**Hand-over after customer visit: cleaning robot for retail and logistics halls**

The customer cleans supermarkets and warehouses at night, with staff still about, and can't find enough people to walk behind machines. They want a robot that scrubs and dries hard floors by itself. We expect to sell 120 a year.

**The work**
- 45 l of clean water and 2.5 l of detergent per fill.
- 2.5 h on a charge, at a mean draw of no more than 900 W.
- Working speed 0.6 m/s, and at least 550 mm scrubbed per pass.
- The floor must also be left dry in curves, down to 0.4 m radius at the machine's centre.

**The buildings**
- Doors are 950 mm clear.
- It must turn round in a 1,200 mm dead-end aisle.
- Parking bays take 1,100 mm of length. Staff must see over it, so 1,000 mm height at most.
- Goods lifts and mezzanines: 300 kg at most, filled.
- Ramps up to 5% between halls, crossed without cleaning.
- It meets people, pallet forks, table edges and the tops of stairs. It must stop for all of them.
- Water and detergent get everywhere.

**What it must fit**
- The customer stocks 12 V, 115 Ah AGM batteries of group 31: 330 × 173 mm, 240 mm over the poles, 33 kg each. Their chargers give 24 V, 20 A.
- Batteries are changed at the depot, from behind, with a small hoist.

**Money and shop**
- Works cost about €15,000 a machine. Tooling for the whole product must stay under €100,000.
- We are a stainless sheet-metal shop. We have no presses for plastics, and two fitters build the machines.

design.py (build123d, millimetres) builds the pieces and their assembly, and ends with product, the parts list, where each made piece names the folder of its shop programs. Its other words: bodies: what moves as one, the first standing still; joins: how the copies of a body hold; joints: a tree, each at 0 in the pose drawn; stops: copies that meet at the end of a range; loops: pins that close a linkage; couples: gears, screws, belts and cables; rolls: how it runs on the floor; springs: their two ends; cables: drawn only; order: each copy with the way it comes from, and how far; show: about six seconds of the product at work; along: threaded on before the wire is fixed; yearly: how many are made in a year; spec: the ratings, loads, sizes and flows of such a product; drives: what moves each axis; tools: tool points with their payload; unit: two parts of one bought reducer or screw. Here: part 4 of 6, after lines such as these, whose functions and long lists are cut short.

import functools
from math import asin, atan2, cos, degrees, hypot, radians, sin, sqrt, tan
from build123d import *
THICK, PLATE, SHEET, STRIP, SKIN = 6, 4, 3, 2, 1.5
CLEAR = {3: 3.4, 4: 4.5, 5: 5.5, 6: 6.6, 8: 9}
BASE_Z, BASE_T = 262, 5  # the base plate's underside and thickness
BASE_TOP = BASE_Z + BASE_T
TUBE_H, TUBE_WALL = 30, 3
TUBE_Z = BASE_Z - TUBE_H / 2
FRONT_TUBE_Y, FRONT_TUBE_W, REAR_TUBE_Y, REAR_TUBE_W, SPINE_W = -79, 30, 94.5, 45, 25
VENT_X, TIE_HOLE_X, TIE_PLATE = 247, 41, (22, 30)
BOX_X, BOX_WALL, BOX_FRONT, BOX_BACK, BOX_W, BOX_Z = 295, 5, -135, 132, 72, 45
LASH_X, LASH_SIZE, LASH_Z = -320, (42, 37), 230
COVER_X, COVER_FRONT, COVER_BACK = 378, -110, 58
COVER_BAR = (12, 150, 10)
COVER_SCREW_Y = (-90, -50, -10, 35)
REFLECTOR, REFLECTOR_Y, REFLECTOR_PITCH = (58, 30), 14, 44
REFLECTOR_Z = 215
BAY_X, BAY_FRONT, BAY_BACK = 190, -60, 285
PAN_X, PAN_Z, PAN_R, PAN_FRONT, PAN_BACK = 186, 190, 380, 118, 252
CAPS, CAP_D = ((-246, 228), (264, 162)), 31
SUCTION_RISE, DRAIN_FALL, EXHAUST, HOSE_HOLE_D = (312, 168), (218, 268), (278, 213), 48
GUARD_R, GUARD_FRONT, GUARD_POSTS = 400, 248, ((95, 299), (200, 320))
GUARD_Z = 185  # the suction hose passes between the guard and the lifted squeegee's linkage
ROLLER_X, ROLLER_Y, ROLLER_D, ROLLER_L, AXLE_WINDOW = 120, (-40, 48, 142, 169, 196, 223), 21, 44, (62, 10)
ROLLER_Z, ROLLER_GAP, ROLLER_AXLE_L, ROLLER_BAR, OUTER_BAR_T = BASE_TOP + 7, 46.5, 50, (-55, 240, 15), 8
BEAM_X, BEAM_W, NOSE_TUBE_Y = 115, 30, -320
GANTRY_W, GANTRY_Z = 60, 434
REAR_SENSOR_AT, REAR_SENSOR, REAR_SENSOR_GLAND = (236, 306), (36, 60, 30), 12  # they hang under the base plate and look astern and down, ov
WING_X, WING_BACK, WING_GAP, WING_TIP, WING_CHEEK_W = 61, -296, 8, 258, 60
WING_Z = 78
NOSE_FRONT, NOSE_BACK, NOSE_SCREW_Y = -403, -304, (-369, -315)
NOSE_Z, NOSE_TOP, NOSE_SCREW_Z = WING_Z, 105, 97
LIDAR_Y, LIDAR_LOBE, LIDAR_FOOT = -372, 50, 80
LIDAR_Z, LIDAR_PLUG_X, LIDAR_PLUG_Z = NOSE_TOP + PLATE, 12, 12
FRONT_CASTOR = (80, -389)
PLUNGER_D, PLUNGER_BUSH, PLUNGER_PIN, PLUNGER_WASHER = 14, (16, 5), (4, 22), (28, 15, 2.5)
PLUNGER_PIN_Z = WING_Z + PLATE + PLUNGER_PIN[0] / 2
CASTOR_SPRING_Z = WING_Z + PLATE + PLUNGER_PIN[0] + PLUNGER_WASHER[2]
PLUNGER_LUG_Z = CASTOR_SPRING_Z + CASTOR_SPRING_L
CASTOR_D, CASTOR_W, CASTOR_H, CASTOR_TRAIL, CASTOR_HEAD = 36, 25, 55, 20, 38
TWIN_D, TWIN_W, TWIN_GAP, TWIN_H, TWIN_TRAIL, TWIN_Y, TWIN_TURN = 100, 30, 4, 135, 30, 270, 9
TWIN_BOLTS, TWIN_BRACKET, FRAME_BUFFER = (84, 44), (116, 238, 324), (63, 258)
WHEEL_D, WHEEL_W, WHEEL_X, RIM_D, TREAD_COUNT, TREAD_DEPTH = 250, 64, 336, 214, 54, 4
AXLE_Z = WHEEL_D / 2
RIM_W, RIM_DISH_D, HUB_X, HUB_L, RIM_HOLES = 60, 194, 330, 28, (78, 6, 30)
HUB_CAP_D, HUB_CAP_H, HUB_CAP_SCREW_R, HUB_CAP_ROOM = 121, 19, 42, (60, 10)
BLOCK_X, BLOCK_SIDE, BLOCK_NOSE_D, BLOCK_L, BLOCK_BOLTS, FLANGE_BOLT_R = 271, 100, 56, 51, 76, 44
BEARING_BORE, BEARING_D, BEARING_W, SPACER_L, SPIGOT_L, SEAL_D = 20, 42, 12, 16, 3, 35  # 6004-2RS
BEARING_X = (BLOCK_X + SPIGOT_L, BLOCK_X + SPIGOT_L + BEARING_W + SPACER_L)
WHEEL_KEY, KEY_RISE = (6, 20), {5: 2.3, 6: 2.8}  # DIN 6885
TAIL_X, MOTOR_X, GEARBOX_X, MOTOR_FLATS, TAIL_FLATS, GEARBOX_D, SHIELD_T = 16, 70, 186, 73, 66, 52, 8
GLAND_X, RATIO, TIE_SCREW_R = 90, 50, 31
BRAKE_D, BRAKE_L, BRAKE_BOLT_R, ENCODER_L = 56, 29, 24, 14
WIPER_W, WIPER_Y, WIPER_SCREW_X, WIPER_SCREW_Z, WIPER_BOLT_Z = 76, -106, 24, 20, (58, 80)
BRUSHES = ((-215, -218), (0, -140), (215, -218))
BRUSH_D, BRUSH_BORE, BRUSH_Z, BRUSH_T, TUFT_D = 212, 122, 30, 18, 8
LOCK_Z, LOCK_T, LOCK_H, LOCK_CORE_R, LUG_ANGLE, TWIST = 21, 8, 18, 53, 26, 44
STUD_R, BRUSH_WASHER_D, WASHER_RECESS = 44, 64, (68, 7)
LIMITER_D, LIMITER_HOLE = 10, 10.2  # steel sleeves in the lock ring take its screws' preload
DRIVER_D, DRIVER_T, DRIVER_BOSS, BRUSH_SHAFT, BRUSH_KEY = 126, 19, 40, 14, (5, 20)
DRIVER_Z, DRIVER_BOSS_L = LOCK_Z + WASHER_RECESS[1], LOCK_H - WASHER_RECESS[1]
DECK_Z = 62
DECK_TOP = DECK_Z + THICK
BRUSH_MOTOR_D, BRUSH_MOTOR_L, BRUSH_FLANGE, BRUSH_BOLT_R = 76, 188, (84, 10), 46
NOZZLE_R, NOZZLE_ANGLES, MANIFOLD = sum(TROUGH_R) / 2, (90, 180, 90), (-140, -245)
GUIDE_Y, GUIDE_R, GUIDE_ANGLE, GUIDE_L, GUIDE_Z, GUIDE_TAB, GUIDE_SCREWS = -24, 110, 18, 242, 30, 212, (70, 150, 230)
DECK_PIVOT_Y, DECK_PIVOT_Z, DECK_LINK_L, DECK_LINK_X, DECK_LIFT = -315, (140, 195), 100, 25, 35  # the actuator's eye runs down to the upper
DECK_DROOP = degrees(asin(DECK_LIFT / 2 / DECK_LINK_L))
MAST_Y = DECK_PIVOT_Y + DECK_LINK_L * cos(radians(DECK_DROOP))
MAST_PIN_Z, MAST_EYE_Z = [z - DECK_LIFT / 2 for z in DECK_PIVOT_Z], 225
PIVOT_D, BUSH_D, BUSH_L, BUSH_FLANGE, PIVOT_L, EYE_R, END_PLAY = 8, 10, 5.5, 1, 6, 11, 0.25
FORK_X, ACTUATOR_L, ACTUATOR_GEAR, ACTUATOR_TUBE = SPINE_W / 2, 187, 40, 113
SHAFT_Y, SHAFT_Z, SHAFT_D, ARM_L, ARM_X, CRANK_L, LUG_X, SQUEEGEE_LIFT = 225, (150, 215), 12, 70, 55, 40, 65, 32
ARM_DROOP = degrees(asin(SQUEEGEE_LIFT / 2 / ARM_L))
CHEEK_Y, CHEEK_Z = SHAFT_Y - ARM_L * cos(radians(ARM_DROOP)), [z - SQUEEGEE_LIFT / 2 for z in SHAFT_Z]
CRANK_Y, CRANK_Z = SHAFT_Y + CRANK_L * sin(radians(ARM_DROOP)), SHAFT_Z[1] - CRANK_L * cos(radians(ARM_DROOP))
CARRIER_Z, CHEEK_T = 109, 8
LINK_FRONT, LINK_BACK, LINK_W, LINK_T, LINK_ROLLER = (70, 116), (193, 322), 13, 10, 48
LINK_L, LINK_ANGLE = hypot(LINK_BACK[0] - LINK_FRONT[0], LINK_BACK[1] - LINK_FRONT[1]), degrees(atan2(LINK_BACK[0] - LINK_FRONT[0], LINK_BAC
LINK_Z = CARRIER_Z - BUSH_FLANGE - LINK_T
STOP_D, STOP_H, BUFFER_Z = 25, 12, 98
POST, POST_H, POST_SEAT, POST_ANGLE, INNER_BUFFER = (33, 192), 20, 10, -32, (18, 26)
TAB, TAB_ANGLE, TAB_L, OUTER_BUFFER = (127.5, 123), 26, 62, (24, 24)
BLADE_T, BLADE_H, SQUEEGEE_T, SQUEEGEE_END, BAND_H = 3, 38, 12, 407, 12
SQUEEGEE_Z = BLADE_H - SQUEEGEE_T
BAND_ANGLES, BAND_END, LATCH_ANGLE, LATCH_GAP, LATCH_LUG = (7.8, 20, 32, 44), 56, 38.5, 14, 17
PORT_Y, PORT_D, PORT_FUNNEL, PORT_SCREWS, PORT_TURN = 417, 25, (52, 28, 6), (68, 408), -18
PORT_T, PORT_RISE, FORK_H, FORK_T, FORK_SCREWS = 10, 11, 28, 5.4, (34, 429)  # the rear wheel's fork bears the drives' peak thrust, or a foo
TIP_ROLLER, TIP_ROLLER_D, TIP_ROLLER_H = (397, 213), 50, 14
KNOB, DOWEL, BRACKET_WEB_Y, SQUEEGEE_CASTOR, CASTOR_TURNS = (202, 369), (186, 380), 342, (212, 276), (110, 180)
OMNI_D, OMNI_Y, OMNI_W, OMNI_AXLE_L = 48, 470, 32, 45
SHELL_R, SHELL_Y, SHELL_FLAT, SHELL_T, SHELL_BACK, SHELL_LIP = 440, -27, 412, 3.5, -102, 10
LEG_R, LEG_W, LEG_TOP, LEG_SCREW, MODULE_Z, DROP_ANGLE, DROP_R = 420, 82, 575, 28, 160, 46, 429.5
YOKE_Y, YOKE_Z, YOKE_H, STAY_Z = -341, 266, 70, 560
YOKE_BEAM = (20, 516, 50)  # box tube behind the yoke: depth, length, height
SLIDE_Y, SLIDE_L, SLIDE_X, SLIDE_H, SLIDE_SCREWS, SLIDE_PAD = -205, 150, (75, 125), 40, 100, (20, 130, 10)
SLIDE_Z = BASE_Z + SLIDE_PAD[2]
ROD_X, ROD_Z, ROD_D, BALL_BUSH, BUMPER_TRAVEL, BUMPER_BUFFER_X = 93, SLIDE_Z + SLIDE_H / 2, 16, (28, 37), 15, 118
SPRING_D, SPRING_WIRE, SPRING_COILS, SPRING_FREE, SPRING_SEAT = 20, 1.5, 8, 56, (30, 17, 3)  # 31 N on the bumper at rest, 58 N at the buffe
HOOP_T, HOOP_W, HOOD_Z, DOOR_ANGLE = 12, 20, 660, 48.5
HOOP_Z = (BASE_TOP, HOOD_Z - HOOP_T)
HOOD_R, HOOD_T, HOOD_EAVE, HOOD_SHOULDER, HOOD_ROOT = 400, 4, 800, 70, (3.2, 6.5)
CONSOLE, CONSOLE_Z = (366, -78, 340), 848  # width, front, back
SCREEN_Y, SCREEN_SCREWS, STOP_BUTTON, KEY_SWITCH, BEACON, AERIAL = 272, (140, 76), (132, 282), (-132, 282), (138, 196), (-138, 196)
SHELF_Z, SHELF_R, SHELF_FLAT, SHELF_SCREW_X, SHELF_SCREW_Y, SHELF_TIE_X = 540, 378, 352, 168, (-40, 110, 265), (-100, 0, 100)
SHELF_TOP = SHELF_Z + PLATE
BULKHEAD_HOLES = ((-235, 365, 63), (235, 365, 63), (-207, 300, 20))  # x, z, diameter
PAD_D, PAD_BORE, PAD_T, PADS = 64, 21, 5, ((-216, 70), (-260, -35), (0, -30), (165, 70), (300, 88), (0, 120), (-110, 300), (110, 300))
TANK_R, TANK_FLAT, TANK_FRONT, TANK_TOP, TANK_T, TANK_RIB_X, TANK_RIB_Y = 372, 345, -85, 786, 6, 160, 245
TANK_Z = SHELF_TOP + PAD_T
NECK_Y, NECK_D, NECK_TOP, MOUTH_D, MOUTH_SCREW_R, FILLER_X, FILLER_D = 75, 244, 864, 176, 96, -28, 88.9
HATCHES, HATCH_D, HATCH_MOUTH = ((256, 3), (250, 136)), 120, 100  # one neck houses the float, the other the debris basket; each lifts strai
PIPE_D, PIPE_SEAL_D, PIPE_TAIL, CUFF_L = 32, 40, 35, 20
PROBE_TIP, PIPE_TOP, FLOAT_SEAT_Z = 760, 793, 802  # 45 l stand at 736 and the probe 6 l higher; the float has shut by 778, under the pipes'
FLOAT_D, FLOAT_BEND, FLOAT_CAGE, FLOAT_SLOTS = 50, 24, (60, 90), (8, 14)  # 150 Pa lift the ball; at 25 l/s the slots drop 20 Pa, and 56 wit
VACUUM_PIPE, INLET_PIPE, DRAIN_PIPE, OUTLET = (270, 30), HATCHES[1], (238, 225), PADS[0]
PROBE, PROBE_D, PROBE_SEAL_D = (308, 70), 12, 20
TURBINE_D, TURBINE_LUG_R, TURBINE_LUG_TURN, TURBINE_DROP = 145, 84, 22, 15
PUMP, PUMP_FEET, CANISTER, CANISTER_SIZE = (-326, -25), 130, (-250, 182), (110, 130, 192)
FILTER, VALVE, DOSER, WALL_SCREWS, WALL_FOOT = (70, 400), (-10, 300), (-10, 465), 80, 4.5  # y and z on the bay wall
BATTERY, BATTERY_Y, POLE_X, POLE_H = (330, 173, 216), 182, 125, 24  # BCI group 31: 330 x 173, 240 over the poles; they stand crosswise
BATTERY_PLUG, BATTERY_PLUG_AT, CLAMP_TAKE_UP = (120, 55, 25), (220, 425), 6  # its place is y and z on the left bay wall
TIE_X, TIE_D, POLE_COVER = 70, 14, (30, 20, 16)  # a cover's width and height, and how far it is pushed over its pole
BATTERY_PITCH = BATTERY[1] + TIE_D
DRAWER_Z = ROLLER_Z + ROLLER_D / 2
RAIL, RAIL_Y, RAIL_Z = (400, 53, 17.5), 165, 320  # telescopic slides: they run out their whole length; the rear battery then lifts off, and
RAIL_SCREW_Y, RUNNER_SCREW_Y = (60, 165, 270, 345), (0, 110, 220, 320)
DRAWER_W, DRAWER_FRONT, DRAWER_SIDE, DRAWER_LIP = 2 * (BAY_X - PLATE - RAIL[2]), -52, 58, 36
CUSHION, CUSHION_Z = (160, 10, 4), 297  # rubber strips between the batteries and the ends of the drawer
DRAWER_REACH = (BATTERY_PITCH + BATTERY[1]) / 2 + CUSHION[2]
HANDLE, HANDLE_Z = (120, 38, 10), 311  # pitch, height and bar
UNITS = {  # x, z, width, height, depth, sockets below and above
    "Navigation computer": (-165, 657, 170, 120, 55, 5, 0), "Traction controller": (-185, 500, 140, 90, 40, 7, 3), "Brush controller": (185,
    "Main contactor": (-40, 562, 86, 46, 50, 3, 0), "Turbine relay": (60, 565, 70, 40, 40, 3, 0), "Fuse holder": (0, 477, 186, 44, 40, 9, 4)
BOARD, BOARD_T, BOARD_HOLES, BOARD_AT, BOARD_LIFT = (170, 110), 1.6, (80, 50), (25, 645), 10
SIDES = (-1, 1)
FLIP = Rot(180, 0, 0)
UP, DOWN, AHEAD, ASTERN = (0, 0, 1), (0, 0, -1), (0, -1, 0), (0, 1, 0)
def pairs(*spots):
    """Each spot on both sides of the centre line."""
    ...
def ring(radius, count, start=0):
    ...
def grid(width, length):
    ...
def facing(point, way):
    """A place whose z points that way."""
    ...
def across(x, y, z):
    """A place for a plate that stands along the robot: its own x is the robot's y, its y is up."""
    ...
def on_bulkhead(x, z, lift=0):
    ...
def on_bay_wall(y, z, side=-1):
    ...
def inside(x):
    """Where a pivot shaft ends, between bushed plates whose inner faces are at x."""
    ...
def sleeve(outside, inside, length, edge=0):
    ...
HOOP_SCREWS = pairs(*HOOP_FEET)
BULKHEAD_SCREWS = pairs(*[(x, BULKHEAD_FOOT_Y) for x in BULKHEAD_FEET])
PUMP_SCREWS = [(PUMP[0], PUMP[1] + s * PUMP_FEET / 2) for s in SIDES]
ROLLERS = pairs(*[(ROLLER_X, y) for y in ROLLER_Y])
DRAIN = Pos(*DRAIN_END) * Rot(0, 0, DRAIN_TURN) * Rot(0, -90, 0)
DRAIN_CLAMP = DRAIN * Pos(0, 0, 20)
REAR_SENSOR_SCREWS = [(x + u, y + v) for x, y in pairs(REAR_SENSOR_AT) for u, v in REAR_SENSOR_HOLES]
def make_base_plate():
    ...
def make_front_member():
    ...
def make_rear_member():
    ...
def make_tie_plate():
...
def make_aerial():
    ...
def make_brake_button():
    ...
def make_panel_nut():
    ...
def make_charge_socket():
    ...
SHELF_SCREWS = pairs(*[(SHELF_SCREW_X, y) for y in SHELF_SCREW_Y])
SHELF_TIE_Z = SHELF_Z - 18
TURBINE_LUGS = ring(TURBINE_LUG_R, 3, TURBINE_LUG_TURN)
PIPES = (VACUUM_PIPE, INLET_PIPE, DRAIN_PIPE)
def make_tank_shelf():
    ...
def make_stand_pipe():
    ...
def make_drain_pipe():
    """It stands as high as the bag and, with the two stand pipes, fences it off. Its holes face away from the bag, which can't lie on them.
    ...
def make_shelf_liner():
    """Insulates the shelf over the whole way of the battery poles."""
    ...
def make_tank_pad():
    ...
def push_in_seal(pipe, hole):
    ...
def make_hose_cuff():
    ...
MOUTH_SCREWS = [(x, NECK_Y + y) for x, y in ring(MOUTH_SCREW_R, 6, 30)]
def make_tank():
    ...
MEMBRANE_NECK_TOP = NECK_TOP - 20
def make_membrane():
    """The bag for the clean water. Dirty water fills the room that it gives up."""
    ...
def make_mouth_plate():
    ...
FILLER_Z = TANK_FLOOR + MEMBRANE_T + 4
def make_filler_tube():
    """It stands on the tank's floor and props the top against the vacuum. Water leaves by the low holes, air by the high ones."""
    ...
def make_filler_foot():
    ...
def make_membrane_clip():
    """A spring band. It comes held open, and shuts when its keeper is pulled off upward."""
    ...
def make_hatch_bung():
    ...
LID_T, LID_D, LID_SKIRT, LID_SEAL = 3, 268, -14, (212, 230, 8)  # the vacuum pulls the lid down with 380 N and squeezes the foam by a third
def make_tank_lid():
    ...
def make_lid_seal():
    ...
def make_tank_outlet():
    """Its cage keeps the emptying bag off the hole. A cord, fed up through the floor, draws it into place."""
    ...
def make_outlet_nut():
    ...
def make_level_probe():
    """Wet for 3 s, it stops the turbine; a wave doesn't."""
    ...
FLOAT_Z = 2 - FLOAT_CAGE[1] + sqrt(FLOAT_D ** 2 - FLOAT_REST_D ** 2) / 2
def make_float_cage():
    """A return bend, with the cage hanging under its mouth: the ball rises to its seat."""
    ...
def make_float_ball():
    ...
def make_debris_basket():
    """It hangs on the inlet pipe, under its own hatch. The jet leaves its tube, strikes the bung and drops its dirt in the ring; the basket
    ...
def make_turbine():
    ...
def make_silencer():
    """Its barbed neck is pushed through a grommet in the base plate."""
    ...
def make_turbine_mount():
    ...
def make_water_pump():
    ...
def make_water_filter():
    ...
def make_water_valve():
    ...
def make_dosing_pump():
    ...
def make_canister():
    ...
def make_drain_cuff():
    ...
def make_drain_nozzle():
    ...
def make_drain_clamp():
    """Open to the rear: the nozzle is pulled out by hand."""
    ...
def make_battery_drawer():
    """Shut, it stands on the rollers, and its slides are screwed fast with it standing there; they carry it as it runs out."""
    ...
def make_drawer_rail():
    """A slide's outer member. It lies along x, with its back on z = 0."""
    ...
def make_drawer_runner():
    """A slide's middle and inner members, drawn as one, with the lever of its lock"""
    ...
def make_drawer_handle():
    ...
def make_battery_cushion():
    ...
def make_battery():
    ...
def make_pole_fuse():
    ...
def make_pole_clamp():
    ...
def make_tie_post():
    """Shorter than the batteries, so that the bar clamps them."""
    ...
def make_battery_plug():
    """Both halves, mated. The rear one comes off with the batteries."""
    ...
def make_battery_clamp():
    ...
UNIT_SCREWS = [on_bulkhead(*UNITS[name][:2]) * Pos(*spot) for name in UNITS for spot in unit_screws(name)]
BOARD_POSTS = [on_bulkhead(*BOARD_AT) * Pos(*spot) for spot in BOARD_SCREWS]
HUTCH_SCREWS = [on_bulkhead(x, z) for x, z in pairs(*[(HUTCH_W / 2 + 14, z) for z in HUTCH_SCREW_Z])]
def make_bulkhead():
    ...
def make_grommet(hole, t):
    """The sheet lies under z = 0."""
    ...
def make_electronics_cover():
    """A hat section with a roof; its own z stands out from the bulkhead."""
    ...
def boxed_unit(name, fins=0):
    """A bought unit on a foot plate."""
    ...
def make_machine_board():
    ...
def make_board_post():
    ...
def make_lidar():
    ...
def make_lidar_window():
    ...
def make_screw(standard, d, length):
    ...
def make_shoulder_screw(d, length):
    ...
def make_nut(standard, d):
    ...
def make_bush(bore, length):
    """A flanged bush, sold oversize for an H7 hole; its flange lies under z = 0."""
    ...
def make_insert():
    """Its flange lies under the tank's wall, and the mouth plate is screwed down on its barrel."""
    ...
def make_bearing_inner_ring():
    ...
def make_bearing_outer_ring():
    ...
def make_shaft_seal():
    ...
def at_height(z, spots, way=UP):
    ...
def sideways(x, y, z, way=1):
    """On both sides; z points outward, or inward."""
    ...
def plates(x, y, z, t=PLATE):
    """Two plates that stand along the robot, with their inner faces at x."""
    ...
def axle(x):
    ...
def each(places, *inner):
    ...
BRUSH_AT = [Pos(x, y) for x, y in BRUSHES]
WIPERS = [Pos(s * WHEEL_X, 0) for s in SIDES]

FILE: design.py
BRAKES = each(axle(MOTOR_X), FLIP)
GLANDS = each(axle(GLAND_X), GLAND_SEAT)
TAIL_LEADS = each(axle(TAIL_X), TAIL_LEAD)
DECK_ACTUATOR = Pos(0, MAST_Y, MAST_EYE_Z + ACTUATOR_L) * FLIP
LIFT_ACTUATOR = Pos(0, CRANK_Y - ACTUATOR_L, CRANK_Z) * Rot(-90, 0, 0)
ACTUATORS = [DECK_ACTUATOR, LIFT_ACTUATOR]
ACTUATOR_EYES = [tuple((at * Pos(0, 0, z)).position) for at in ACTUATORS for z in (0, ACTUATOR_L)]
FORK_W = 2 * (FORK_X + BUSH_L - BUSH_FLANGE) + 1
LINKS = [Pos(s * LINK_FRONT[0], LINK_FRONT[1], LINK_Z) * Rot(0, 0, -s * LINK_ANGLE) for s in SIDES]

POSTS = [Pos(s * POST[0], POST[1], CARRIER_Z - POST_H) * Rot(0, 0, 90 + s * (POST_ANGLE - 90)) for s in SIDES]
INNER_BUFFERS = each(POSTS, Pos(POST_SEAT, 0, BUFFER_Z - CARRIER_Z + POST_H + 1) * Rot(0, 90, 0))
PLUNGERS = at_height(PLUNGER_Z, pairs(FRONT_CASTOR))
CASTOR_SPRINGS = at_height(CASTOR_SPRING_Z, pairs(FRONT_CASTOR))
CASTORS = [Pos(x, y, PLUNGER_Z) * Rot(0, 0, 90) for x, y in pairs(FRONT_CASTOR)] + [Pos(x, y, CASTOR_H) * Rot(0, 0, a) for (x, y), a in zip(pairs(SQUEEGEE_CASTOR), CASTOR_TURNS)]
CASTOR_WHEELS = each(CASTORS, facing((CASTOR_AXLE[0], 0, CASTOR_AXLE[1]), ASTERN))
TWIN = Pos(0, TWIN_Y, TWIN_H) * Rot(0, 0, 90 + TWIN_TURN)
TWIN_WHEELS = [TWIN * facing((TWIN_AXLE[0], s * (TWIN_W + TWIN_GAP) / 2, TWIN_AXLE[1]), (0, -s, 0)) for s in SIDES]
OMNI = Pos(0, OMNI_Y, OMNI_D / 2) * Rot(0, 90, 0)
RODS = [facing((s * ROD_X, YOKE_Y, ROD_Z), ASTERN) for s in SIDES]
SLIDE_BOLTS = pairs(*[(BEAM_X, SLIDE_Y + s * SLIDE_SCREWS / 2) for s in SIDES])
SWITCHES = [Pos(s * ROD_X, SLIDE_Y, SLIDE_Z + SLIDE_H) for s in SIDES]
SPRINGS = each(RODS, Pos(0, 0, YOKE_BEAM[0]))
BUMPER_BUFFERS = [facing((s * BUMPER_BUFFER_X, SLIDE_Y - SLIDE_L / 2, ROD_Z), AHEAD) for s in SIDES]
FITTINGS = [Pos(*spot, CONSOLE_Z) for spot in PANEL_SPOTS]
DOOR_SCREWS = door_screws(HOOP_MID[0]) + door_screws(HOOP_MID[1])
FLOAT = Pos(*VACUUM_PIPE, FLOAT_SEAT_Z) * Rot(0, 0, degrees(atan2(HATCHES[0][1] - VACUUM_PIPE[1], HATCHES[0][0] - VACUUM_PIPE[0])))
BALL = FLOAT * Pos(2 * FLOAT_BEND, 0, FLOAT_Z)
SCREEN_TILT = degrees(atan2(16, 96))
TURBINE = Pos(*VACUUM_PIPE, SHELF_Z)
LID_Z = NECK_TOP + LID_SEAL[2]
BATTERY_TOP = DRAWER_Z + SHEET + BATTERY[2]
POLES = at_height(BATTERY_TOP + POLE_H - POLE_COVER[2], [(x, BATTERY_Y + y) for x, y in grid(2 * POLE_X, BATTERY_PITCH)])
POLE_CLAMPS, POLE_FUSE = [POLES[0], POLES[1] * Rot(0, 0, 180), POLES[2]], POLES[3]
RAILS = [Location(Plane((s * (BAY_X - PLATE), RAIL_Y, RAIL_Z), x_dir=ASTERN, z_dir=(-s, 0, 0))) for s in SIDES]
HANDLE_AT = Pos(0, BATTERY_Y + DRAWER_REACH + SHEET, HANDLE_Z) * Rot(-90, 0, 0)
REAR_SENSORS = at_height(BASE_Z, pairs(REAR_SENSOR_AT))
CUFFS = [PORT_OUTLET * Pos(0, 0, 24) * FLIP, *at_height(SHELF_Z - PIPE_TAIL, (INLET_PIPE, DRAIN_PIPE))]
GUIDE_STRIPS = [on_guide(s, GUIDE_SCREWS[1], SHEET / 2 + STRIP) for s in SIDES]

# Fasteners of A2 steel: standard, diameter, length, places. All that go into tapped metal take medium thread lock, but those of the blades, the battery clamp and the drain caps.
# Those that pass through ABS, acrylic or PC (hood, rim, stay, screen, reflector, drop sensor, socket and plug screws) go in dry, with a nylon locking patch: liquid thread lock cracks these plastics.
SCREWS = {
    "Block screw": ("ISO4762", 8, 20, each(axle(BOX_X + BOX_WALL), *[Pos(*spot) for spot in grid(BLOCK_BOLTS, BLOCK_BOLTS)])),
    "Gearbox screw": ("ISO4762", 6, 12, each(axle(BLOCK_X - 4), *[Pos(*spot) * FLIP for spot in ring(FLANGE_BOLT_R, 6, 30)])),
    "Motor screw": ("ISO4762", 5, 110, each(axle(MOTOR_X + 5.2), *[Pos(*spot) * FLIP for spot in MOTOR_TIES])),
    "Brake screw": ("ISO4762", 3, 45, each(BRAKES, *[Pos(x, y, BRAKE_L + ENCODER_L - 5) for x, y in ring(BRAKE_BOLT_R, 3)])),
    "Tail screw": ("ISO4762", 3, 12, each(axle(TAIL_X + 4), *[Pos(*spot) * FLIP for spot in TAIL_SCREWS])),
    "Wheel screw, thread lock": ("ISO7380", 8, 20, axle(HUB_X + HUB_L + 3)),
    "Hub cap screw": ("ISO7380", 4, 12, each(axle(HUB_X + HUB_L + 6), *[Pos(*spot) for spot in ring(HUB_CAP_SCREW_R, 3)])),
    "Wheel cover screw": ("ISO7380", 5, 12, [at for y in COVER_SCREW_Y for at in sideways(COVER_X + SHEET, y, BASE_Z - COVER_BAR[2] / 2)]),
    "Reflector screw": ("ISO4762", 4, 8, [facing((-COVER_X - SHEET - PLATE, y, z), (-1, 0, 0)) for y, z in REFLECTOR_SCREWS]),
    "Wiper screw": ("ISO4762", 5, 8, each(WIPERS, *[facing((0, BOX_FRONT - SHEET, z), AHEAD) for z in WIPER_BOLT_Z])),
    "Wiper blade screw": ("ISO7380", 3, 8, each(WIPERS, *[facing((x, WIPER_Y + BLADE_T + STRIP, z), ASTERN) for x, z in pairs((WIPER_SCREW_X, WIPER_SCREW_Z))])),
    "Drain cap screw": ("ISO7380", 4, 10, at_height(PAN_Z - 6, CAPS, DOWN)),
    "Guard post screw": ("ISO7380", 8, 16, at_height(BASE_TOP, pairs(*GUARD_POSTS))),
    "Guard screw": ("ISO10642", 8, 20, at_height(GUARD_Z - 6.2, pairs(*GUARD_POSTS), DOWN)),
    "Twin castor bolt": ("ISO4762", 8, 20, [Pos(x, TWIN_Y + y, TWIN_H + PLATE) for x, y in grid(*TWIN_BOLTS)]),
    "Nose screw": ("ISO7380", 4, 8, [at for y in NOSE_SCREW_Y for at in sideways(WING_X + PLATE, y, NOSE_SCREW_Z)]),
    "Deck stop screw": ("ISO7380", 4, 8, at_height(NOSE_Z - SHEET, STOP_TAB_SCREWS, DOWN)),
    "Lidar screw": ("ISO7380", 4, 8, at_height(LIDAR_Z + 3, pairs((LIDAR_FOOT / 2, LIDAR_Y)))),
    "Brush motor screw": ("ISO4762", 6, 16, at_height(DECK_TOP + BRUSH_FLANGE[1], BRUSH_MOTOR_SCREWS)),
    "Lock ring screw": ("ISO7380", 8, 30, each(BRUSH_AT, *at_height(LOCK_Z, ring(STUD_R, 3), DOWN))),
    "Brush screw, thread lock": ("ISO4017", 6, 20, at_height(DRIVER_Z - 6, BRUSHES, DOWN)),
    "Guide screw": ("ISO7380", 3, 8, GUIDE_SCREW_PLACES),
    "Manifold screw": ("ISO7380", 4, 10, at_height(DECK_TOP + 4, MANIFOLD_SCREWS)),
    "Stop roller screw": ("ISO7380", 6, 16, each(LINKS, Pos(0, LINK_ROLLER, 4 - STOP_H) * FLIP)),
    "Castor post screw": ("ISO7380", 8, 16, at_height(CARRIER_Z + PLATE, pairs(SQUEEGEE_CASTOR))),
    "Front band screw": ("ISO7380", 4, 10, FRONT_BAND_SCREWS),
    "Rear band screw": ("ISO7380", 4, 10, REAR_BAND_SCREWS),
    "Latch screw": ("ISO4762", 4, 25, [LATCH * Pos(0, 0, LATCH_GAP / 2 + SKIN)]),
    "Port screw": ("ISO7380", 5, 20, at_height(BLADE_H + PORT_T, pairs(PORT_SCREWS))),
    "Fork screw": ("ISO7380", 5, 16, at_height(BLADE_H + PORT_T, pairs(FORK_SCREWS))),
    "Rear sensor screw": ("ISO4762", 5, 16, at_height(BASE_Z - 12, REAR_SENSOR_SCREWS, DOWN)),
    "Slide screw": ("ISO4762", 6, 50, at_height(SLIDE_Z + SLIDE_H + 1.6, SLIDE_BOLTS)),
    "Switch screw": ("ISO4762", 3, 12, each(SWITCHES, *[Pos(x, y, 7) for x, y in SWITCH_SCREWS])),
    "Yoke screw": ("ISO7380", 8, 16, each(RODS, Pos(0, 0, -THICK) * FLIP)),
    "Rod screw": ("ISO7380", 8, 16, each(RODS, Pos(0, 0, ROD_L + SHEET))),
    "Leg screw": ("ISO7380", 5, 16, LEG_SCREWS),
    "Module screw": ("ISO7380", 4, 20, each(MODULES, *[Pos(x, y, MODULE_SIZE[2] + STRIP) for x, y in MODULE_SCREWS])),
    "Drop sensor screw": ("ISO4762", 3, 25, each(DROPS, *[Pos(x, y, 4 - DROP_SIZE[2]) * FLIP for x, y in DROP_SCREWS])),
    "Rim screw": ("ISO7380", 5, 16, RIM_SCREWS),
    "Stay screw": ("ISO7380", 5, 25, STAY_SCREWS),
    "Hoop screw": ("ISO7380", 5, 18, at_height(BASE_TOP + HOOP_T, HOOP_SCREWS)),
    "Panel screw": ("ISO7380", 5, 12, panel_screws(HOOP_MID[0]) + panel_screws(HOOP_MID[1])),
    "Hood screw": ("ISO7380", 5, 12, at_height(HOOD_Z + HOOD_T, HOOD_SCREWS)),
    "Screen screw": ("ISO7380", 4, 10, at_height(CONSOLE_Z - HOOD_T, SCREEN_BOLTS, DOWN)),
    "Socket screw": ("ISO7380", 4, 8, [CHARGER * Pos(x, y, 4) for x, y in CHARGER_BOLTS]),
    "Shelf screw": ("ISO7380", 4, 8, at_height(SHELF_TOP, SHELF_SCREWS)),
    "Shelf tie screw": ("ISO7380", 4, 8, [on_bulkhead(x, SHELF_TIE_Z) for x in SHELF_TIE_X]),
    "Bulkhead screw": ("ISO7380", 5, 10, at_height(BASE_TOP + PLATE, BULKHEAD_SCREWS)),
    "Turbine screw": ("ISO4762", 4, 8, each([TURBINE], *at_height(-TURBINE_DROP - 4, TURBINE_LUGS, DOWN))),
    "Pump screw": ("ISO7380", 5, 10, at_height(BASE_TOP + 4, PUMP_SCREWS)),
    "Wall screw": ("ISO7380", 4, 8, [on_bay_wall(*spot) * Pos(s * WALL_SCREWS / 2, 0, WALL_FOOT) for spot in (FILTER, VALVE, DOSER) for s in SIDES]),
    "Mouth screw": ("ISO7380", 5, 10, at_height(NECK_TOP + PLATE, MOUTH_SCREWS)),
    "Rail screw": ("ISO7380", 5, 8, [at for y in RAIL_SCREW_Y for at in sideways(BAY_X, y, RAIL_Z)]),
    "Runner screw": ("ISO7380", 5, 6, [at for y in RUNNER_SCREW_Y for at in sideways(DRAWER_W / 2 + 3, y, RAIL_Z)]),
    "Handle screw": ("ISO7380", 5, 12, [HANDLE_AT * Pos(x, 0, -SHEET) * FLIP for x, in pairs((HANDLE[0] / 2,))]),
    "Plug screw": ("ISO7380", 4, 30, [PLUG_AT * Pos(x, y, BATTERY_PLUG[2]) for x, y in PLUG_SCREWS]),
    "Tie post screw": ("ISO7380", 6, 12, at_height(DRAWER_Z, pairs((TIE_X, BATTERY_Y)), DOWN)),
    "Battery clamp screw": ("ISO4762", 6, 25, at_height(BATTERY_TOP + 5, pairs((TIE_X, BATTERY_Y)))),
    "Unit screw": ("ISO7380", 4, 8, each(UNIT_SCREWS, Pos(0, 0, 3))),
    "Board screw": ("ISO7380", 3, 6, each(BOARD_POSTS, Pos(0, 0, BOARD_LIFT + BOARD_T))),
    "Cover screw": ("ISO7380", 4, 6, each(HUTCH_SCREWS, Pos(0, 0, SKIN))),
}
# Shoulder screws with a locking patch: diameter, length of the shoulder, places
PIVOTS = {
    "Roller axle": (6, ROLLER_AXLE_L, [facing((s * (ROLLER_X + ROLLER_GAP / 2 - ROLLER_AXLE_L), y, ROLLER_Z), (-s, 0, 0)) for s in SIDES for y in ROLLER_Y]),
    "Deck shaft pivot": (PIVOT_D, PIVOT_L, [at for z in DECK_PIVOT_Z for at in sideways(inside(WING_X) + PIVOT_L, DECK_PIVOT_Y, z)]),
    "Mast pivot": (PIVOT_D, PIVOT_L, [at for z in MAST_PIN_Z for at in sideways(inside(DECK_LINK_X) + PIVOT_L, MAST_Y, z)]),
    "Lift shaft pivot": (PIVOT_D, PIVOT_L, [at for z in SHAFT_Z for at in sideways(inside(LUG_X) + PIVOT_L, SHAFT_Y, z)]),
    "Carrier pivot": (PIVOT_D, PIVOT_L, [at for z in CHEEK_Z for at in sideways(inside(ARM_X) + PIVOT_L, CHEEK_Y, z)]),
    "Actuator pin": (PIVOT_D, FORK_W, [facing((FORK_W / 2, y, z), (1, 0, 0)) for _, y, z in ACTUATOR_EYES]),
    "Link pivot": (10, LINK_T + 2, at_height(LINK_Z - 1, pairs(LINK_FRONT) + pairs(LINK_BACK), DOWN)),
    "Tip roller pivot": (8, TIP_ROLLER_H + 2, at_height(BLADE_H + TIP_ROLLER_H + 2, pairs(TIP_ROLLER))),
    "Rear wheel bolt": (6, OMNI_AXLE_L, [OMNI * Pos(0, 0, -OMNI_AXLE_L / 2) * FLIP]),
}
# Nuts: standard, thread, places. The link nuts jam against tapped plate; the others have nylon inserts.
NUTS = {
    "Twin castor nut": ("ISO10511", 8, [facing((x, TWIN_Y + y, TWIN_H - 4), DOWN) * Rot(0, 0, 30) for x, y in grid(*TWIN_BOLTS)]),
    "Link nut": ("ISO4032", 8, at_height(CARRIER_Z + THICK, pairs(LINK_FRONT)) + at_height(CARRIER_Z + PLATE, pairs(LINK_BACK))),
    "Actuator nut": ("ISO10511", 6, [facing((-FORK_W / 2, y, z), (-1, 0, 0)) for _, y, z in ACTUATOR_EYES]),
    "Rear wheel nut": ("ISO10511", 5, [OMNI * Pos(0, 0, OMNI_AXLE_L / 2)]),
    "Latch nut": ("ISO10511", 4, [LATCH * Pos(0, 0, -LATCH_GAP / 2 - SKIN) * FLIP]),
}
# Bushes of 8 x 10 x 5.5: the flange's back, with z toward the far end
BUSHES = {
    "Wing bush": [at for z in DECK_PIVOT_Z for at in sideways(WING_X, DECK_PIVOT_Y, z)],
    "Deck link bush": [at for z in MAST_PIN_Z for at in sideways(DECK_LINK_X, MAST_Y, z)],
    "Lug bush": [at for z in SHAFT_Z for at in sideways(LUG_X, SHAFT_Y, z)],
    "Arm bush": [at for z in CHEEK_Z for at in sideways(ARM_X, CHEEK_Y, z)],
    "Fork bush": [at for _, y, z in ACTUATOR_EYES for at in sideways(FORK_X, y, z)],
}
# Grommets: hole, sheet, places
GROMMETS = {
    "Loom grommet": (BULKHEAD_HOLES[0][2], PLATE, [on_bulkhead(x, z) for x, z, _ in BULKHEAD_HOLES[:2]]),
    "Grommet": (BULKHEAD_HOLES[2][2], PLATE, [on_bulkhead(*BULKHEAD_HOLES[2][:2])]),
    "Hose grommet": (HOSE_HOLE_D, BASE_T, at_height(BASE_TOP, (SUCTION_RISE, DRAIN_FALL, EXHAUST))),
}


def copies(places, piece):
    return [at * piece for at in places]


def fasteners(name):
    if name in SCREWS:
        return copies(SCREWS[name][3], make_screw(*SCREWS[name][:3]))
    if name in PIVOTS:
        return copies(PIVOTS[name][2], make_shoulder_screw(*PIVOTS[name][:2]))
    if name in NUTS:
        return copies(NUTS[name][2], make_nut(*NUTS[name][:2]))
    if name in GROMMETS:
        return copies(GROMMETS[name][2], make_grommet(*GROMMETS[name][:2]))
    return copies(BUSHES[name], make_bush(PIVOT_D, BUSH_L))


if __name__ == "__main__":
    assembly = Compound(children=[
        Pos(0, 0, BASE_Z) * make_base_plate(),  # Base plate-1
        Pos(0, FRONT_TUBE_Y, TUBE_Z) * make_front_member(),  # Front member-1
        Pos(0, REAR_TUBE_Y, TUBE_Z) * make_rear_member(),  # Rear member-1
        Pos(TIE_HOLE_X, REAR_TUBE_Y, BASE_Z - TUBE_H - STRIP) * make_tie_plate(),  # Tie plate-1
        Pos(0, sum(SPINE_Y) / 2, TUBE_Z) * Rot(0, 0, 90) * make_spine(),  # Spine-1
        *copies([Pos(s * BEAM_X, sum(BEAM_Y) / 2, TUBE_Z) * Rot(0, 0, 90) for s in SIDES], make_nose_beam()),  # Nose beam
        Pos(0, NOSE_TUBE_Y, TUBE_Z) * make_nose_tube(),  # Nose tube-1
        *copies(at_height(BASE_Z, pairs((BEAM_X, SLIDE_Y))), make_slide_pad()),  # Slide pad
        *copies(plates(BOX_X, 0, AXLE_Z, BOX_WALL), make_wheel_wall()),  # Wheel wall
        *copies([Pos(s * WHEEL_X, y, BOX_Z) * Rot(90, 0, 0) for y in (BOX_FRONT + PLATE / 2, BOX_BACK - PLATE / 2) for s in SIDES], make_wheel_box_end()),  # Wheel box end
        *copies([Pos(s * (COVER_X - COVER_BAR[0] / 2), COVER_BAR_Y, BASE_Z - COVER_BAR[2] / 2) for s in SIDES], make_cover_bar()),  # Cover bar
        Pos(0, 0, PAN_Z) * make_right_pan(),  # Right pan-1
        Pos(0, 0, PAN_Z) * make_left_pan(),  # Left pan-1
        *copies([Pos(0, 0, PAN_Z + PLATE) * Rot(0, 0, -s * sum(SKIRT_ANGLES) / 2) for s in SIDES], make_pan_skirt()),  # Pan skirt
        Pos(0, TWIN_Y, TWIN_H) * make_castor_bracket(),  # Castor bracket-1
        *copies(plates(TWIN_BRACKET[0] / 2 - PLATE, TWIN_BRACKET[1] + 2, TWIN_H + PLATE), make_castor_cheek()),  # Castor cheek
        Pos(*FRAME_BUFFER, TWIN_H) * FLIP * buffer(20, 8, 4, 6),  # Frame buffer-1
        Pos(LASH_X, BOX_FRONT - LASH_SIZE[1] / 2, LASH_Z) * make_lashing_tab(),  # Lashing tab-1
        *copies(plates(LUG_X, SHAFT_Y, 0), make_shaft_lug()),  # Shaft lug
        *copies(plates(FORK_X, CRANK_Y - ACTUATOR_L, CRANK_Z), make_spine_lug()),  # Spine lug
        Pos(0, MAST_Y, GANTRY_Z) * make_gantry(),  # Gantry-1
        *copies(plates(FORK_X, MAST_Y, MAST_EYE_Z + ACTUATOR_L), make_gantry_lug()),  # Gantry lug
        Pos(0, 0, WING_Z) * make_right_wing(),  # Right wing-1
        Pos(0, 0, WING_Z) * make_left_wing(),  # Left wing-1
        *copies([Pos(x, y, PLUNGER_LUG_Z) * Rot(0, 0, 180 * (x < 0)) for x, y in pairs(FRONT_CASTOR)], make_plunger_lug()),  # Plunger lug
        *copies(plates(ROLLER_X - ROLLER_GAP / 2 - SHEET, 0, BASE_TOP, SHEET), make_inner_roller_bar()),  # Inner roller bar
        *copies(plates(ROLLER_X + ROLLER_GAP / 2, 0, BASE_TOP, OUTER_BAR_T), make_outer_roller_bar()),  # Outer roller bar
        make_right_bay_wall(),  # Right bay wall-1
        make_left_bay_wall(),  # Left bay wall-1
        Pos(-BAY_X, CANISTER[1], BASE_TOP + 5) * make_canister_strap(),  # Canister strap-1
        *copies([Pos(x, y, ROLLER_Z) * Rot(0, 90, 0) for x, y in ROLLERS], make_battery_roller()),  # Battery roller
        *copies(at_height(PAN_Z, CAPS, DOWN), make_drain_cap()),  # Drain cap
        *copies(at_height(GUARD_Z + PLATE, pairs(*GUARD_POSTS)), make_guard_post()),  # Guard post
        Pos(0, 0, GUARD_Z) * make_right_guard(),  # Right guard-1
        Pos(0, 0, GUARD_Z) * make_left_guard(),  # Left guard-1
        *copies(at_height(GUARD_Z, pairs(*GUARD_POSTS), DOWN), make_guard_disc()),  # Guard disc
        Pos(0, 0, NOSE_Z) * make_nose_plate(),  # Nose plate-1
        Pos(0, LIDAR_Y, NOSE_TOP) * make_lidar_plate(),  # Lidar plate-1
        Pos(0, 0, NOSE_Z) * make_deck_stop(),  # Deck stop-1
        Pos(0, LIDAR_Y, LIDAR_Z) * make_lidar(),  # Lidar-1
        Pos(0, LIDAR_Y, LIDAR_Z) * make_lidar_window(),  # Lidar window-1
        *copies(REAR_SENSORS, make_rear_sensor()),  # Rear sensor
        *copies(at_height(WING_Z, pairs(FRONT_CASTOR)) + at_height(PLUNGER_LUG_Z + PLATE, pairs(FRONT_CASTOR), DOWN), make_bush(PLUNGER_D, PLUNGER_BUSH[1])),  # Plunger bush
        *copies(PLUNGERS, make_castor_plunger()),  # Castor plunger
        *copies([facing((x, y - PLUNGER_PIN[1] / 2, PLUNGER_PIN_Z), ASTERN) for x, y in pairs(FRONT_CASTOR)], sleeve(PLUNGER_PIN[0], 0, PLUNGER_PIN[1], 0.4)),  # Plunger pin
        *copies(each(CASTOR_SPRINGS, FLIP), sleeve(*PLUNGER_WASHER)),  # Plunger washer
        *copies(CASTOR_SPRINGS, make_castor_spring()),  # Castor spring
        *copies(CASTORS, make_castor_head()),  # Castor head
        *copies(CASTORS, make_castor_fork()),  # Castor fork
        *copies(CASTOR_WHEELS, make_castor_wheel()),  # Castor wheel
        Pos(0, TWIN_Y, TWIN_H) * make_twin_castor_head(),  # Twin castor head-1
        TWIN * make_twin_castor_fork(),  # Twin castor fork-1
        *copies(TWIN_WHEELS, make_twin_castor_wheel()),  # Twin castor wheel

        *copies(axle(BLOCK_X), make_bearing_block()),  # Bearing block
        *copies(axle(BEARING_X[0]) + axle(BEARING_X[1]), make_bearing_outer_ring()),  # Bearing outer ring
        *copies(axle(BEARING_X[0]) + axle(BEARING_X[1]), make_bearing_inner_ring()),  # Bearing inner ring
        *copies(axle(BEARING_X[0] + BEARING_W), make_outer_spacer()),  # Outer spacer
        *copies(axle(BEARING_X[0] + BEARING_W) + axle(BEARING_X[1] + BEARING_W), make_inner_spacer()),  # Inner spacer
        *copies(axle(BLOCK_X + BLOCK_L - 7), make_shaft_seal()),  # Shaft seal
        *copies(axle(GEARBOX_X), make_gearbox_housing()),  # Gearbox housing
        *copies(axle(GEARBOX_X + 19.6), make_gearbox_sun()),  # Gearbox sun
        *copies(axle(GEARBOX_X), make_gearbox_output()),  # Gearbox output

        *copies(each(axle(GEARBOX_X), WHEEL_KEY_AT), key(*WHEEL_KEY)),  # Wheel key
        *copies(axle(MOTOR_X + SHIELD_T), make_motor_case()),  # Drive motor case
        *copies(axle(MOTOR_X), make_motor_rear_shield()),  # Drive motor shield
        *copies(axle(MOTOR_X), make_motor_rotor()),  # Drive motor rotor
        *copies(GLANDS, make_motor_gland()),  # Drive motor gland
        *copies(BRAKES, make_brake_body()),  # Brake body
        *copies(BRAKES, make_brake_disc()),  # Brake disc
        *copies(each(BRAKES, Pos(0, 0, BRAKE_L)), make_encoder_reader()),  # Encoder reader
        *copies(each(BRAKES, Pos(0, 0, BRAKE_L + 2)), make_encoder_ring()),  # Encoder ring
        *copies(axle(TAIL_X), make_tail_cover()),  # Tail cover
        *copies(BRAKES, make_tail_gasket()),  # Tail gasket
        *copies(TAIL_LEADS, make_cable_seal()),  # Cable seal
        *copies(axle(HUB_X), make_wheel_rim()),  # Wheel rim
        *copies(axle(WHEEL_X), make_tyre()),  # Tyre
        *copies(axle(HUB_X + HUB_L), make_wheel_washer()),  # Wheel washer
        *copies(axle(HUB_X + HUB_L), make_hub_cap()),  # Hub cap
        *copies(plates(COVER_X, 0, 0, SHEET), make_wheel_cover()),  # Wheel cover
        across(-COVER_X - SHEET - PLATE, REFLECTOR_Y, REFLECTOR_Z) * make_reflector(),  # Reflector-1
        *copies(WIPERS, make_wiper_bracket()),  # Wiper bracket
        *copies(each(WIPERS, Pos(0, WIPER_Y + BLADE_T) * Rot(90, 0, 0)), make_wiper_blade()),  # Wiper blade
        *copies(each(WIPERS, Pos(0, WIPER_Y + BLADE_T + STRIP, WIPER_SCREW_Z) * Rot(90, 0, 0)), make_wiper_strip()),  # Wiper strip

        Pos(0, 0, DECK_Z) * make_deck_plate(),  # Deck plate-1
        make_water_guide(),  # Water guide-1
        make_guide_lip(),  # Guide lip-1
        *copies(GUIDE_STRIPS, make_guide_strip()),  # Guide strip
        *copies(plates(FORK_X, MAST_Y, 0), make_mast_cheek()),  # Mast cheek
        *copies([across(-inside(DECK_LINK_X), MAST_Y, z) for z in MAST_PIN_Z], make_mast_pin()),  # Mast pin
        *copies([across(-inside(WING_X), DECK_PIVOT_Y, z) for z in DECK_PIVOT_Z], make_deck_shaft()),  # Deck shaft
        *copies([at * Rot(0, 0, -DECK_DROOP) for z in DECK_PIVOT_Z for at in plates(DECK_LINK_X, DECK_PIVOT_Y, z)], make_deck_link()),  # Deck link
        *copies(each(BRUSH_AT, Pos(0, 0, DECK_TOP)), make_brush_motor()),  # Brush motor
        *copies(each(BRUSH_AT, Pos(0, 0, DECK_TOP)), make_brush_shaft()),  # Brush motor shaft
        *copies(each(BRUSH_AT, Pos(0, 0, DECK_TOP) * BRUSH_KEY_AT), key(*BRUSH_KEY)),  # Brush key
        *copies(each(BRUSH_AT, Pos(0, 0, DRIVER_Z)), make_brush_driver()),  # Brush driver
        *copies(each(BRUSH_AT, Pos(0, 0, LOCK_Z)), make_lock_ring()),  # Lock ring
        *copies(each(BRUSH_AT, *at_height(LOCK_Z, ring(STUD_R, 3))), sleeve(LIMITER_D, 8.4, LOCK_H)),  # Lock ring sleeve
        *copies(each(BRUSH_AT, Pos(0, 0, DRIVER_Z - 4)), make_brush_washer()),  # Brush washer
        *copies(each(BRUSH_AT, Pos(0, 0, DRIVER_Z - 6)), sleeve(22, CLEAR[6], 2)),  # Centre washer
        *copies(each(BRUSH_AT, Pos(0, 0, BRUSH_Z)), make_brush_back()),  # Brush back
        *copies(BRUSH_AT, make_bristles()),  # Bristles
        *copies(at_height(DECK_TOP, NOZZLES), make_water_nozzle()),  # Water nozzle
        Pos(*MANIFOLD, DECK_TOP) * make_manifold(),  # Water manifold-1
        *copies(ACTUATORS, make_actuator_housing()),  # Actuator housing
        *copies(each(ACTUATORS, Pos(-16, 0, ACTUATOR_GEAR) * Rot(0, -90, 0)), make_actuator_motor()),  # Actuator motor
        *copies(each(ACTUATORS, Pos(0, 0, ACTUATOR_L)), make_actuator_rod()),  # Actuator rod

        *copies([across(-inside(LUG_X), SHAFT_Y, z) for z in SHAFT_Z], make_lift_shaft()),  # Lift shaft
        *copies([at * Rot(0, 0, 180 + ARM_DROOP) for z in SHAFT_Z for at in plates(ARM_X, SHAFT_Y, z)], make_lift_arm()),  # Lift arm
        *copies(each(plates(FORK_X, SHAFT_Y, SHAFT_Z[1]), Rot(0, 0, ARM_DROOP - 90)), make_lift_crank()),  # Lift crank
        Pos(0, 0, CARRIER_Z) * make_carrier(),  # Carrier-1
        *copies(plates(inside(ARM_X) - CHEEK_T, CHEEK_Y, 0, CHEEK_T), make_carrier_cheek()),  # Carrier cheek
        *copies(POSTS, make_buffer_post()),  # Buffer post
        *copies(INNER_BUFFERS, buffer(*INNER_BUFFER, 5, 6)),  # Inner buffer
        *copies([outer_buffer(s) for s in SIDES], buffer(*OUTER_BUFFER, 6, 12)),  # Outer buffer
        *copies(LINKS, make_trailing_link()),  # Trailing link
        *copies(at_height(LINK_Z + LINK_T, pairs(LINK_FRONT) + pairs(LINK_BACK), DOWN), make_bush(10, 9)),  # Link bush
        *copies(each(LINKS, Pos(0, LINK_ROLLER) * FLIP), make_stop_roller()),  # Stop roller
        make_right_bracket(),  # Right bracket-1
        make_left_bracket(),  # Left bracket-1
        *copies(at_height(CASTOR_H, pairs(SQUEEGEE_CASTOR)), make_castor_post()),  # Castor post
        Pos(0, 0, SQUEEGEE_Z) * make_squeegee_body(),  # Squeegee body-1
        make_front_blade(),  # Front blade-1
        make_rear_blade(),  # Rear blade-1
        make_front_band(),  # Front band-1
        make_long_band(),  # Long band-1
        make_short_band(),  # Short band-1
        LATCH * Pos(0, 0, -LATCH_GAP / 2) * sleeve(8, 4.3, LATCH_GAP),  # Latch spacer-1
        *copies(at_height(SQUEEGEE_Z, pairs(DOWEL)), sleeve(6, 0, 20, 0.6)),  # Dowel
        *copies(at_height(BLADE_H + PLATE, pairs(KNOB)), make_star_knob()),  # Star knob
        *copies(at_height(BLADE_H, pairs(TIP_ROLLER)), sleeve(16, 8.4, 1.6)),  # Tip washer
        *copies(at_height(BLADE_H + 1.7, pairs(TIP_ROLLER)), make_tip_roller()),  # Tip roller
        Pos(0, 0, BLADE_H) * make_suction_port(),  # Suction port-1
        OMNI * make_omni_hub(),  # Omni wheel hub-1
        *copies(each([OMNI], *OMNI_ROLLERS), make_omni_roller()),  # Omni wheel roller

        *copies([Pos(s * ROD_X, SLIDE_Y, SLIDE_Z) * Rot(0, 0, 90 - 90 * s) for s in SIDES], make_slide_block()),  # Slide block
        *copies(at_height(SLIDE_Z + SLIDE_H, SLIDE_BOLTS), sleeve(12, 6.4, 1.6)),  # Slide washer
        *copies(SWITCHES, make_bumper_switch()),  # Bumper switch
        *copies(RODS, make_bumper_rod()),  # Bumper rod
        *copies(SPRINGS, make_bumper_spring()),  # Bumper spring
        *copies(each(SPRINGS, Pos(0, 0, SPRING_L)), sleeve(*SPRING_SEAT)),  # Spring seat
        *copies(each(RODS, Pos(0, 0, ROD_L - SLIDE_L), Pos(0, 0, ROD_L - BALL_BUSH[1])), make_ball_bush()),  # Linear ball bush
        *copies(BUMPER_BUFFERS, buffer(*INNER_BUFFER, 5, 6)),  # Bumper buffer
        *copies(each(RODS, Pos(0, 0, ROD_L)), make_rod_washer()),  # Rod washer
        make_bumper_yoke(),  # Bumper yoke-1
        Pos(0, YOKE_Y + YOKE_BEAM[0] / 2, ROD_Z) * make_yoke_beam(),  # Yoke beam-1
        make_bumper_rim(),  # Bumper rim-1
        make_bumper_shell(),  # Bumper shell-1
        *copies(each(STAY_SCREWS, Pos(0, 0, LEG_R - SHELL_R)), make_shell_stay()),  # Shell stay
        *copies(SONARS, make_sonar()),  # Ultrasonic sensor
        *copies(LONG_SONARS, make_long_sonar()),  # Long range ultrasonic sensor
        *copies(MODULES, make_sonar_module()),  # Sensor module
        *copies(each(MODULES, Pos(0, 0, MODULE_SIZE[2])), make_module_plate()),  # Module plate
        *copies(DROPS, make_drop_sensor()),  # Drop sensor

        *copies([Pos(0, 0, z) for z in HOOP_Z], make_hoop()),  # Hoop
        *copies([Pos(0, 0, BASE_TOP + PANEL_H / 2) * Rot(0, 90 - 90 * s, 0) for s in SIDES], make_side_panel()),  # Side panel
        make_rear_door(),  # Rear door-1
        *copies(DOOR_SCREWS, make_thumb_screw()),  # Door screw
        CHARGER * make_charge_socket(),  # Charge socket-1
        make_hood(),  # Hood-1
        Pos(0, SCREEN_Y, CONSOLE_Z) * make_touchscreen(),  # Touchscreen-1
        Pos(0, SCREEN_Y, CONSOLE_Z + 22) * Rot(-SCREEN_TILT, 0, 0) * make_screen_glass(),  # Screen glass-1
        FITTINGS[0] * make_stop_button_body(),  # Emergency stop body-1
        FITTINGS[0] * make_stop_button_head(),  # Emergency stop head-1
        FITTINGS[1] * make_key_switch(),  # Key switch-1
        FITTINGS[2] * make_beacon_base(),  # Beacon base-1
        FITTINGS[2] * make_beacon_lens(),  # Beacon lens-1
        FITTINGS[3] * make_aerial(),  # Aerial-1
        FITTINGS[4] * make_brake_button(),  # Brake release button-1
        *copies(each(FITTINGS, Pos(0, 0, -HOOD_T) * FLIP), make_panel_nut()),  # Panel nut

        Pos(0, 0, SHELF_Z) * make_tank_shelf(),  # Tank shelf-1
        Pos(0, 0, SHELF_Z - STRIP) * make_shelf_liner(),  # Shelf liner-1
        *copies(at_height(SHELF_Z - PIPE_TAIL, (VACUUM_PIPE, INLET_PIPE)), make_stand_pipe()),  # Stand pipe
        Pos(*DRAIN_PIPE, SHELF_Z - PIPE_TAIL) * make_drain_pipe(),  # Drain pipe-1
        *copies(CUFFS, make_hose_cuff()),  # Hose cuff
        *copies(at_height(SHELF_TOP, PADS), make_tank_pad()),  # Tank pad
        make_tank(),  # Tank-1
        *copies([*at_height(TANK_Z, PIPES), TURBINE * Pos(0, 0, -TURBINE_DROP) * FLIP], push_in_seal(PIPE_D, PIPE_SEAL_D)),  # Pipe seal
        make_membrane(),  # Membrane-1
        Pos(*OUTLET, SHELF_Z) * make_tank_outlet(),  # Tank outlet-1
        Pos(*OUTLET, SHELF_Z) * FLIP * make_outlet_nut(),  # Outlet nut-1
        Pos(*PROBE, TANK_TOP) * FLIP * push_in_seal(PROBE_D, PROBE_SEAL_D),  # Probe seal-1
        Pos(*PROBE, TANK_TOP + 3) * make_level_probe(),  # Level probe-1
        *copies(at_height(NECK_TOP, HATCHES), make_hatch_bung()),  # Hatch bung
        *copies(at_height(NECK_TOP, MOUTH_SCREWS), make_insert()),  # Mouth insert
        FLOAT * make_float_cage(),  # Float cage-1
        BALL * make_float_ball(),  # Float ball-1
        Pos(*INLET_PIPE, PIPE_TOP) * make_debris_basket(),  # Debris basket-1
        Pos(0, NECK_Y, NECK_TOP) * make_mouth_plate(),  # Mouth plate-1
        Pos(FILLER_X, NECK_Y, FILLER_Z) * make_filler_tube(),  # Filler tube-1
        Pos(FILLER_X, NECK_Y, FILLER_Z) * make_filler_foot(),  # Filler foot-1
        Pos(FILLER_X, NECK_Y, MEMBRANE_NECK_TOP - 16) * make_membrane_clip(),  # Membrane clip-1
        Pos(0, NECK_Y, NECK_TOP) * make_lid_seal(),  # Lid seal-1
        Pos(0, NECK_Y, LID_Z) * make_tank_lid(),  # Tank lid-1
        TURBINE * make_turbine(),  # Suction turbine-1
        Pos(*EXHAUST, BASE_TOP) * make_silencer(),  # Silencer-1
        *copies(each([TURBINE], *at_height(-TURBINE_DROP, TURBINE_LUGS)), make_turbine_mount()),  # Turbine mount
        Pos(*PUMP, BASE_TOP) * make_water_pump(),  # Water pump-1
        on_bay_wall(*FILTER) * make_water_filter(),  # Water filter-1
        on_bay_wall(*VALVE) * make_water_valve(),  # Water valve-1
        on_bay_wall(*DOSER) * make_dosing_pump(),  # Dosing pump-1
        Pos(*CANISTER, BASE_TOP) * make_canister(),  # Detergent canister-1
        DRAIN * make_drain_cuff(),  # Drain cuff-1
        DRAIN * make_drain_nozzle(),  # Drain nozzle-1
        DRAIN_CLAMP * make_drain_clamp(),  # Drain clamp-1

        Pos(0, 0, DRAWER_Z) * make_battery_drawer(),  # Battery drawer-1
        *copies(RAILS, make_drawer_rail()),  # Drawer rail
        *copies(RAILS, make_drawer_runner()),  # Drawer runner
        HANDLE_AT * make_drawer_handle(),  # Drawer handle-1
        *copies([Pos(0, BATTERY_Y + s * DRAWER_REACH, CUSHION_Z) * Rot(90 * s, 0, 0) for s in SIDES], make_battery_cushion()),  # Battery cushion
        *copies([Pos(0, BATTERY_Y + s * BATTERY_PITCH / 2, DRAWER_Z + SHEET) for s in SIDES], make_battery()),  # Battery
        *copies(POLE_CLAMPS, make_pole_clamp()),  # Pole clamp
        POLE_FUSE * make_pole_fuse(),  # Pole fuse-1
        PLUG_AT * make_battery_plug(),  # Battery plug-1
        Pos(0, BATTERY_Y, BATTERY_TOP) * make_battery_clamp(),  # Battery clamp-1
        *copies(at_height(DRAWER_Z + SHEET, pairs((TIE_X, BATTERY_Y))), make_tie_post()),  # Tie post
        make_bulkhead(),  # Bulkhead-1
        on_bulkhead(*UNITS["Navigation computer"][:2]) * boxed_unit("Navigation computer", 14),  # Navigation computer-1
        on_bulkhead(*UNITS["Traction controller"][:2]) * boxed_unit("Traction controller", 11),  # Traction controller-1
        on_bulkhead(*UNITS["Brush controller"][:2]) * boxed_unit("Brush controller", 11),  # Brush controller-1
        on_bulkhead(*UNITS["Main contactor"][:2]) * boxed_unit("Main contactor"),  # Main contactor-1
        on_bulkhead(*UNITS["Turbine relay"][:2]) * boxed_unit("Turbine relay"),  # Turbine relay-1
        on_bulkhead(*UNITS["Fuse holder"][:2]) * boxed_unit("Fuse holder"),  # Fuse holder-1
        on_bulkhead(*UNITS["Safety relay"][:2]) * boxed_unit("Safety relay"),  # Safety relay-1
        *copies(BOARD_POSTS, make_board_post()),  # Board post
        on_bulkhead(*BOARD_AT, BOARD_LIFT) * make_machine_board(),  # Machine board-1
        on_bulkhead(0, 0) * make_electronics_cover(),  # Electronics cover-1

        *fasteners("Block screw"),  # Block screw
        *fasteners("Gearbox screw"),  # Gearbox screw
        *fasteners("Motor screw"),  # Motor screw
        *fasteners("Brake screw"),  # Brake screw
        *fasteners("Tail screw"),  # Tail screw
        *fasteners("Wheel screw, thread lock"),  # Wheel screw, thread lock
        *fasteners("Hub cap screw"),  # Hub cap screw
        *fasteners("Wheel cover screw"),  # Wheel cover screw
        *fasteners("Reflector screw"),  # Reflector screw
        *fasteners("Wiper screw"),  # Wiper screw
        *fasteners("Wiper blade screw"),  # Wiper blade screw
        *fasteners("Drain cap screw"),  # Drain cap screw
        *fasteners("Guard post screw"),  # Guard post screw
        *fasteners("Guard screw"),  # Guard screw
        *fasteners("Twin castor bolt"),  # Twin castor bolt
        *fasteners("Nose screw"),  # Nose screw
        *fasteners("Deck stop screw"),  # Deck stop screw
        *fasteners("Lidar screw"),  # Lidar screw
        *fasteners("Brush motor screw"),  # Brush motor screw
        *fasteners("Lock ring screw"),  # Lock ring screw
        *fasteners("Brush screw, thread lock"),  # Brush screw, thread lock
        *fasteners("Guide screw"),  # Guide screw
        *fasteners("Manifold screw"),  # Manifold screw
        *fasteners("Stop roller screw"),  # Stop roller screw
        *fasteners("Castor post screw"),  # Castor post screw
        *fasteners("Front band screw"),  # Front band screw
        *fasteners("Rear band screw"),  # Rear band screw
        *fasteners("Latch screw"),  # Latch screw
        *fasteners("Port screw"),  # Port screw
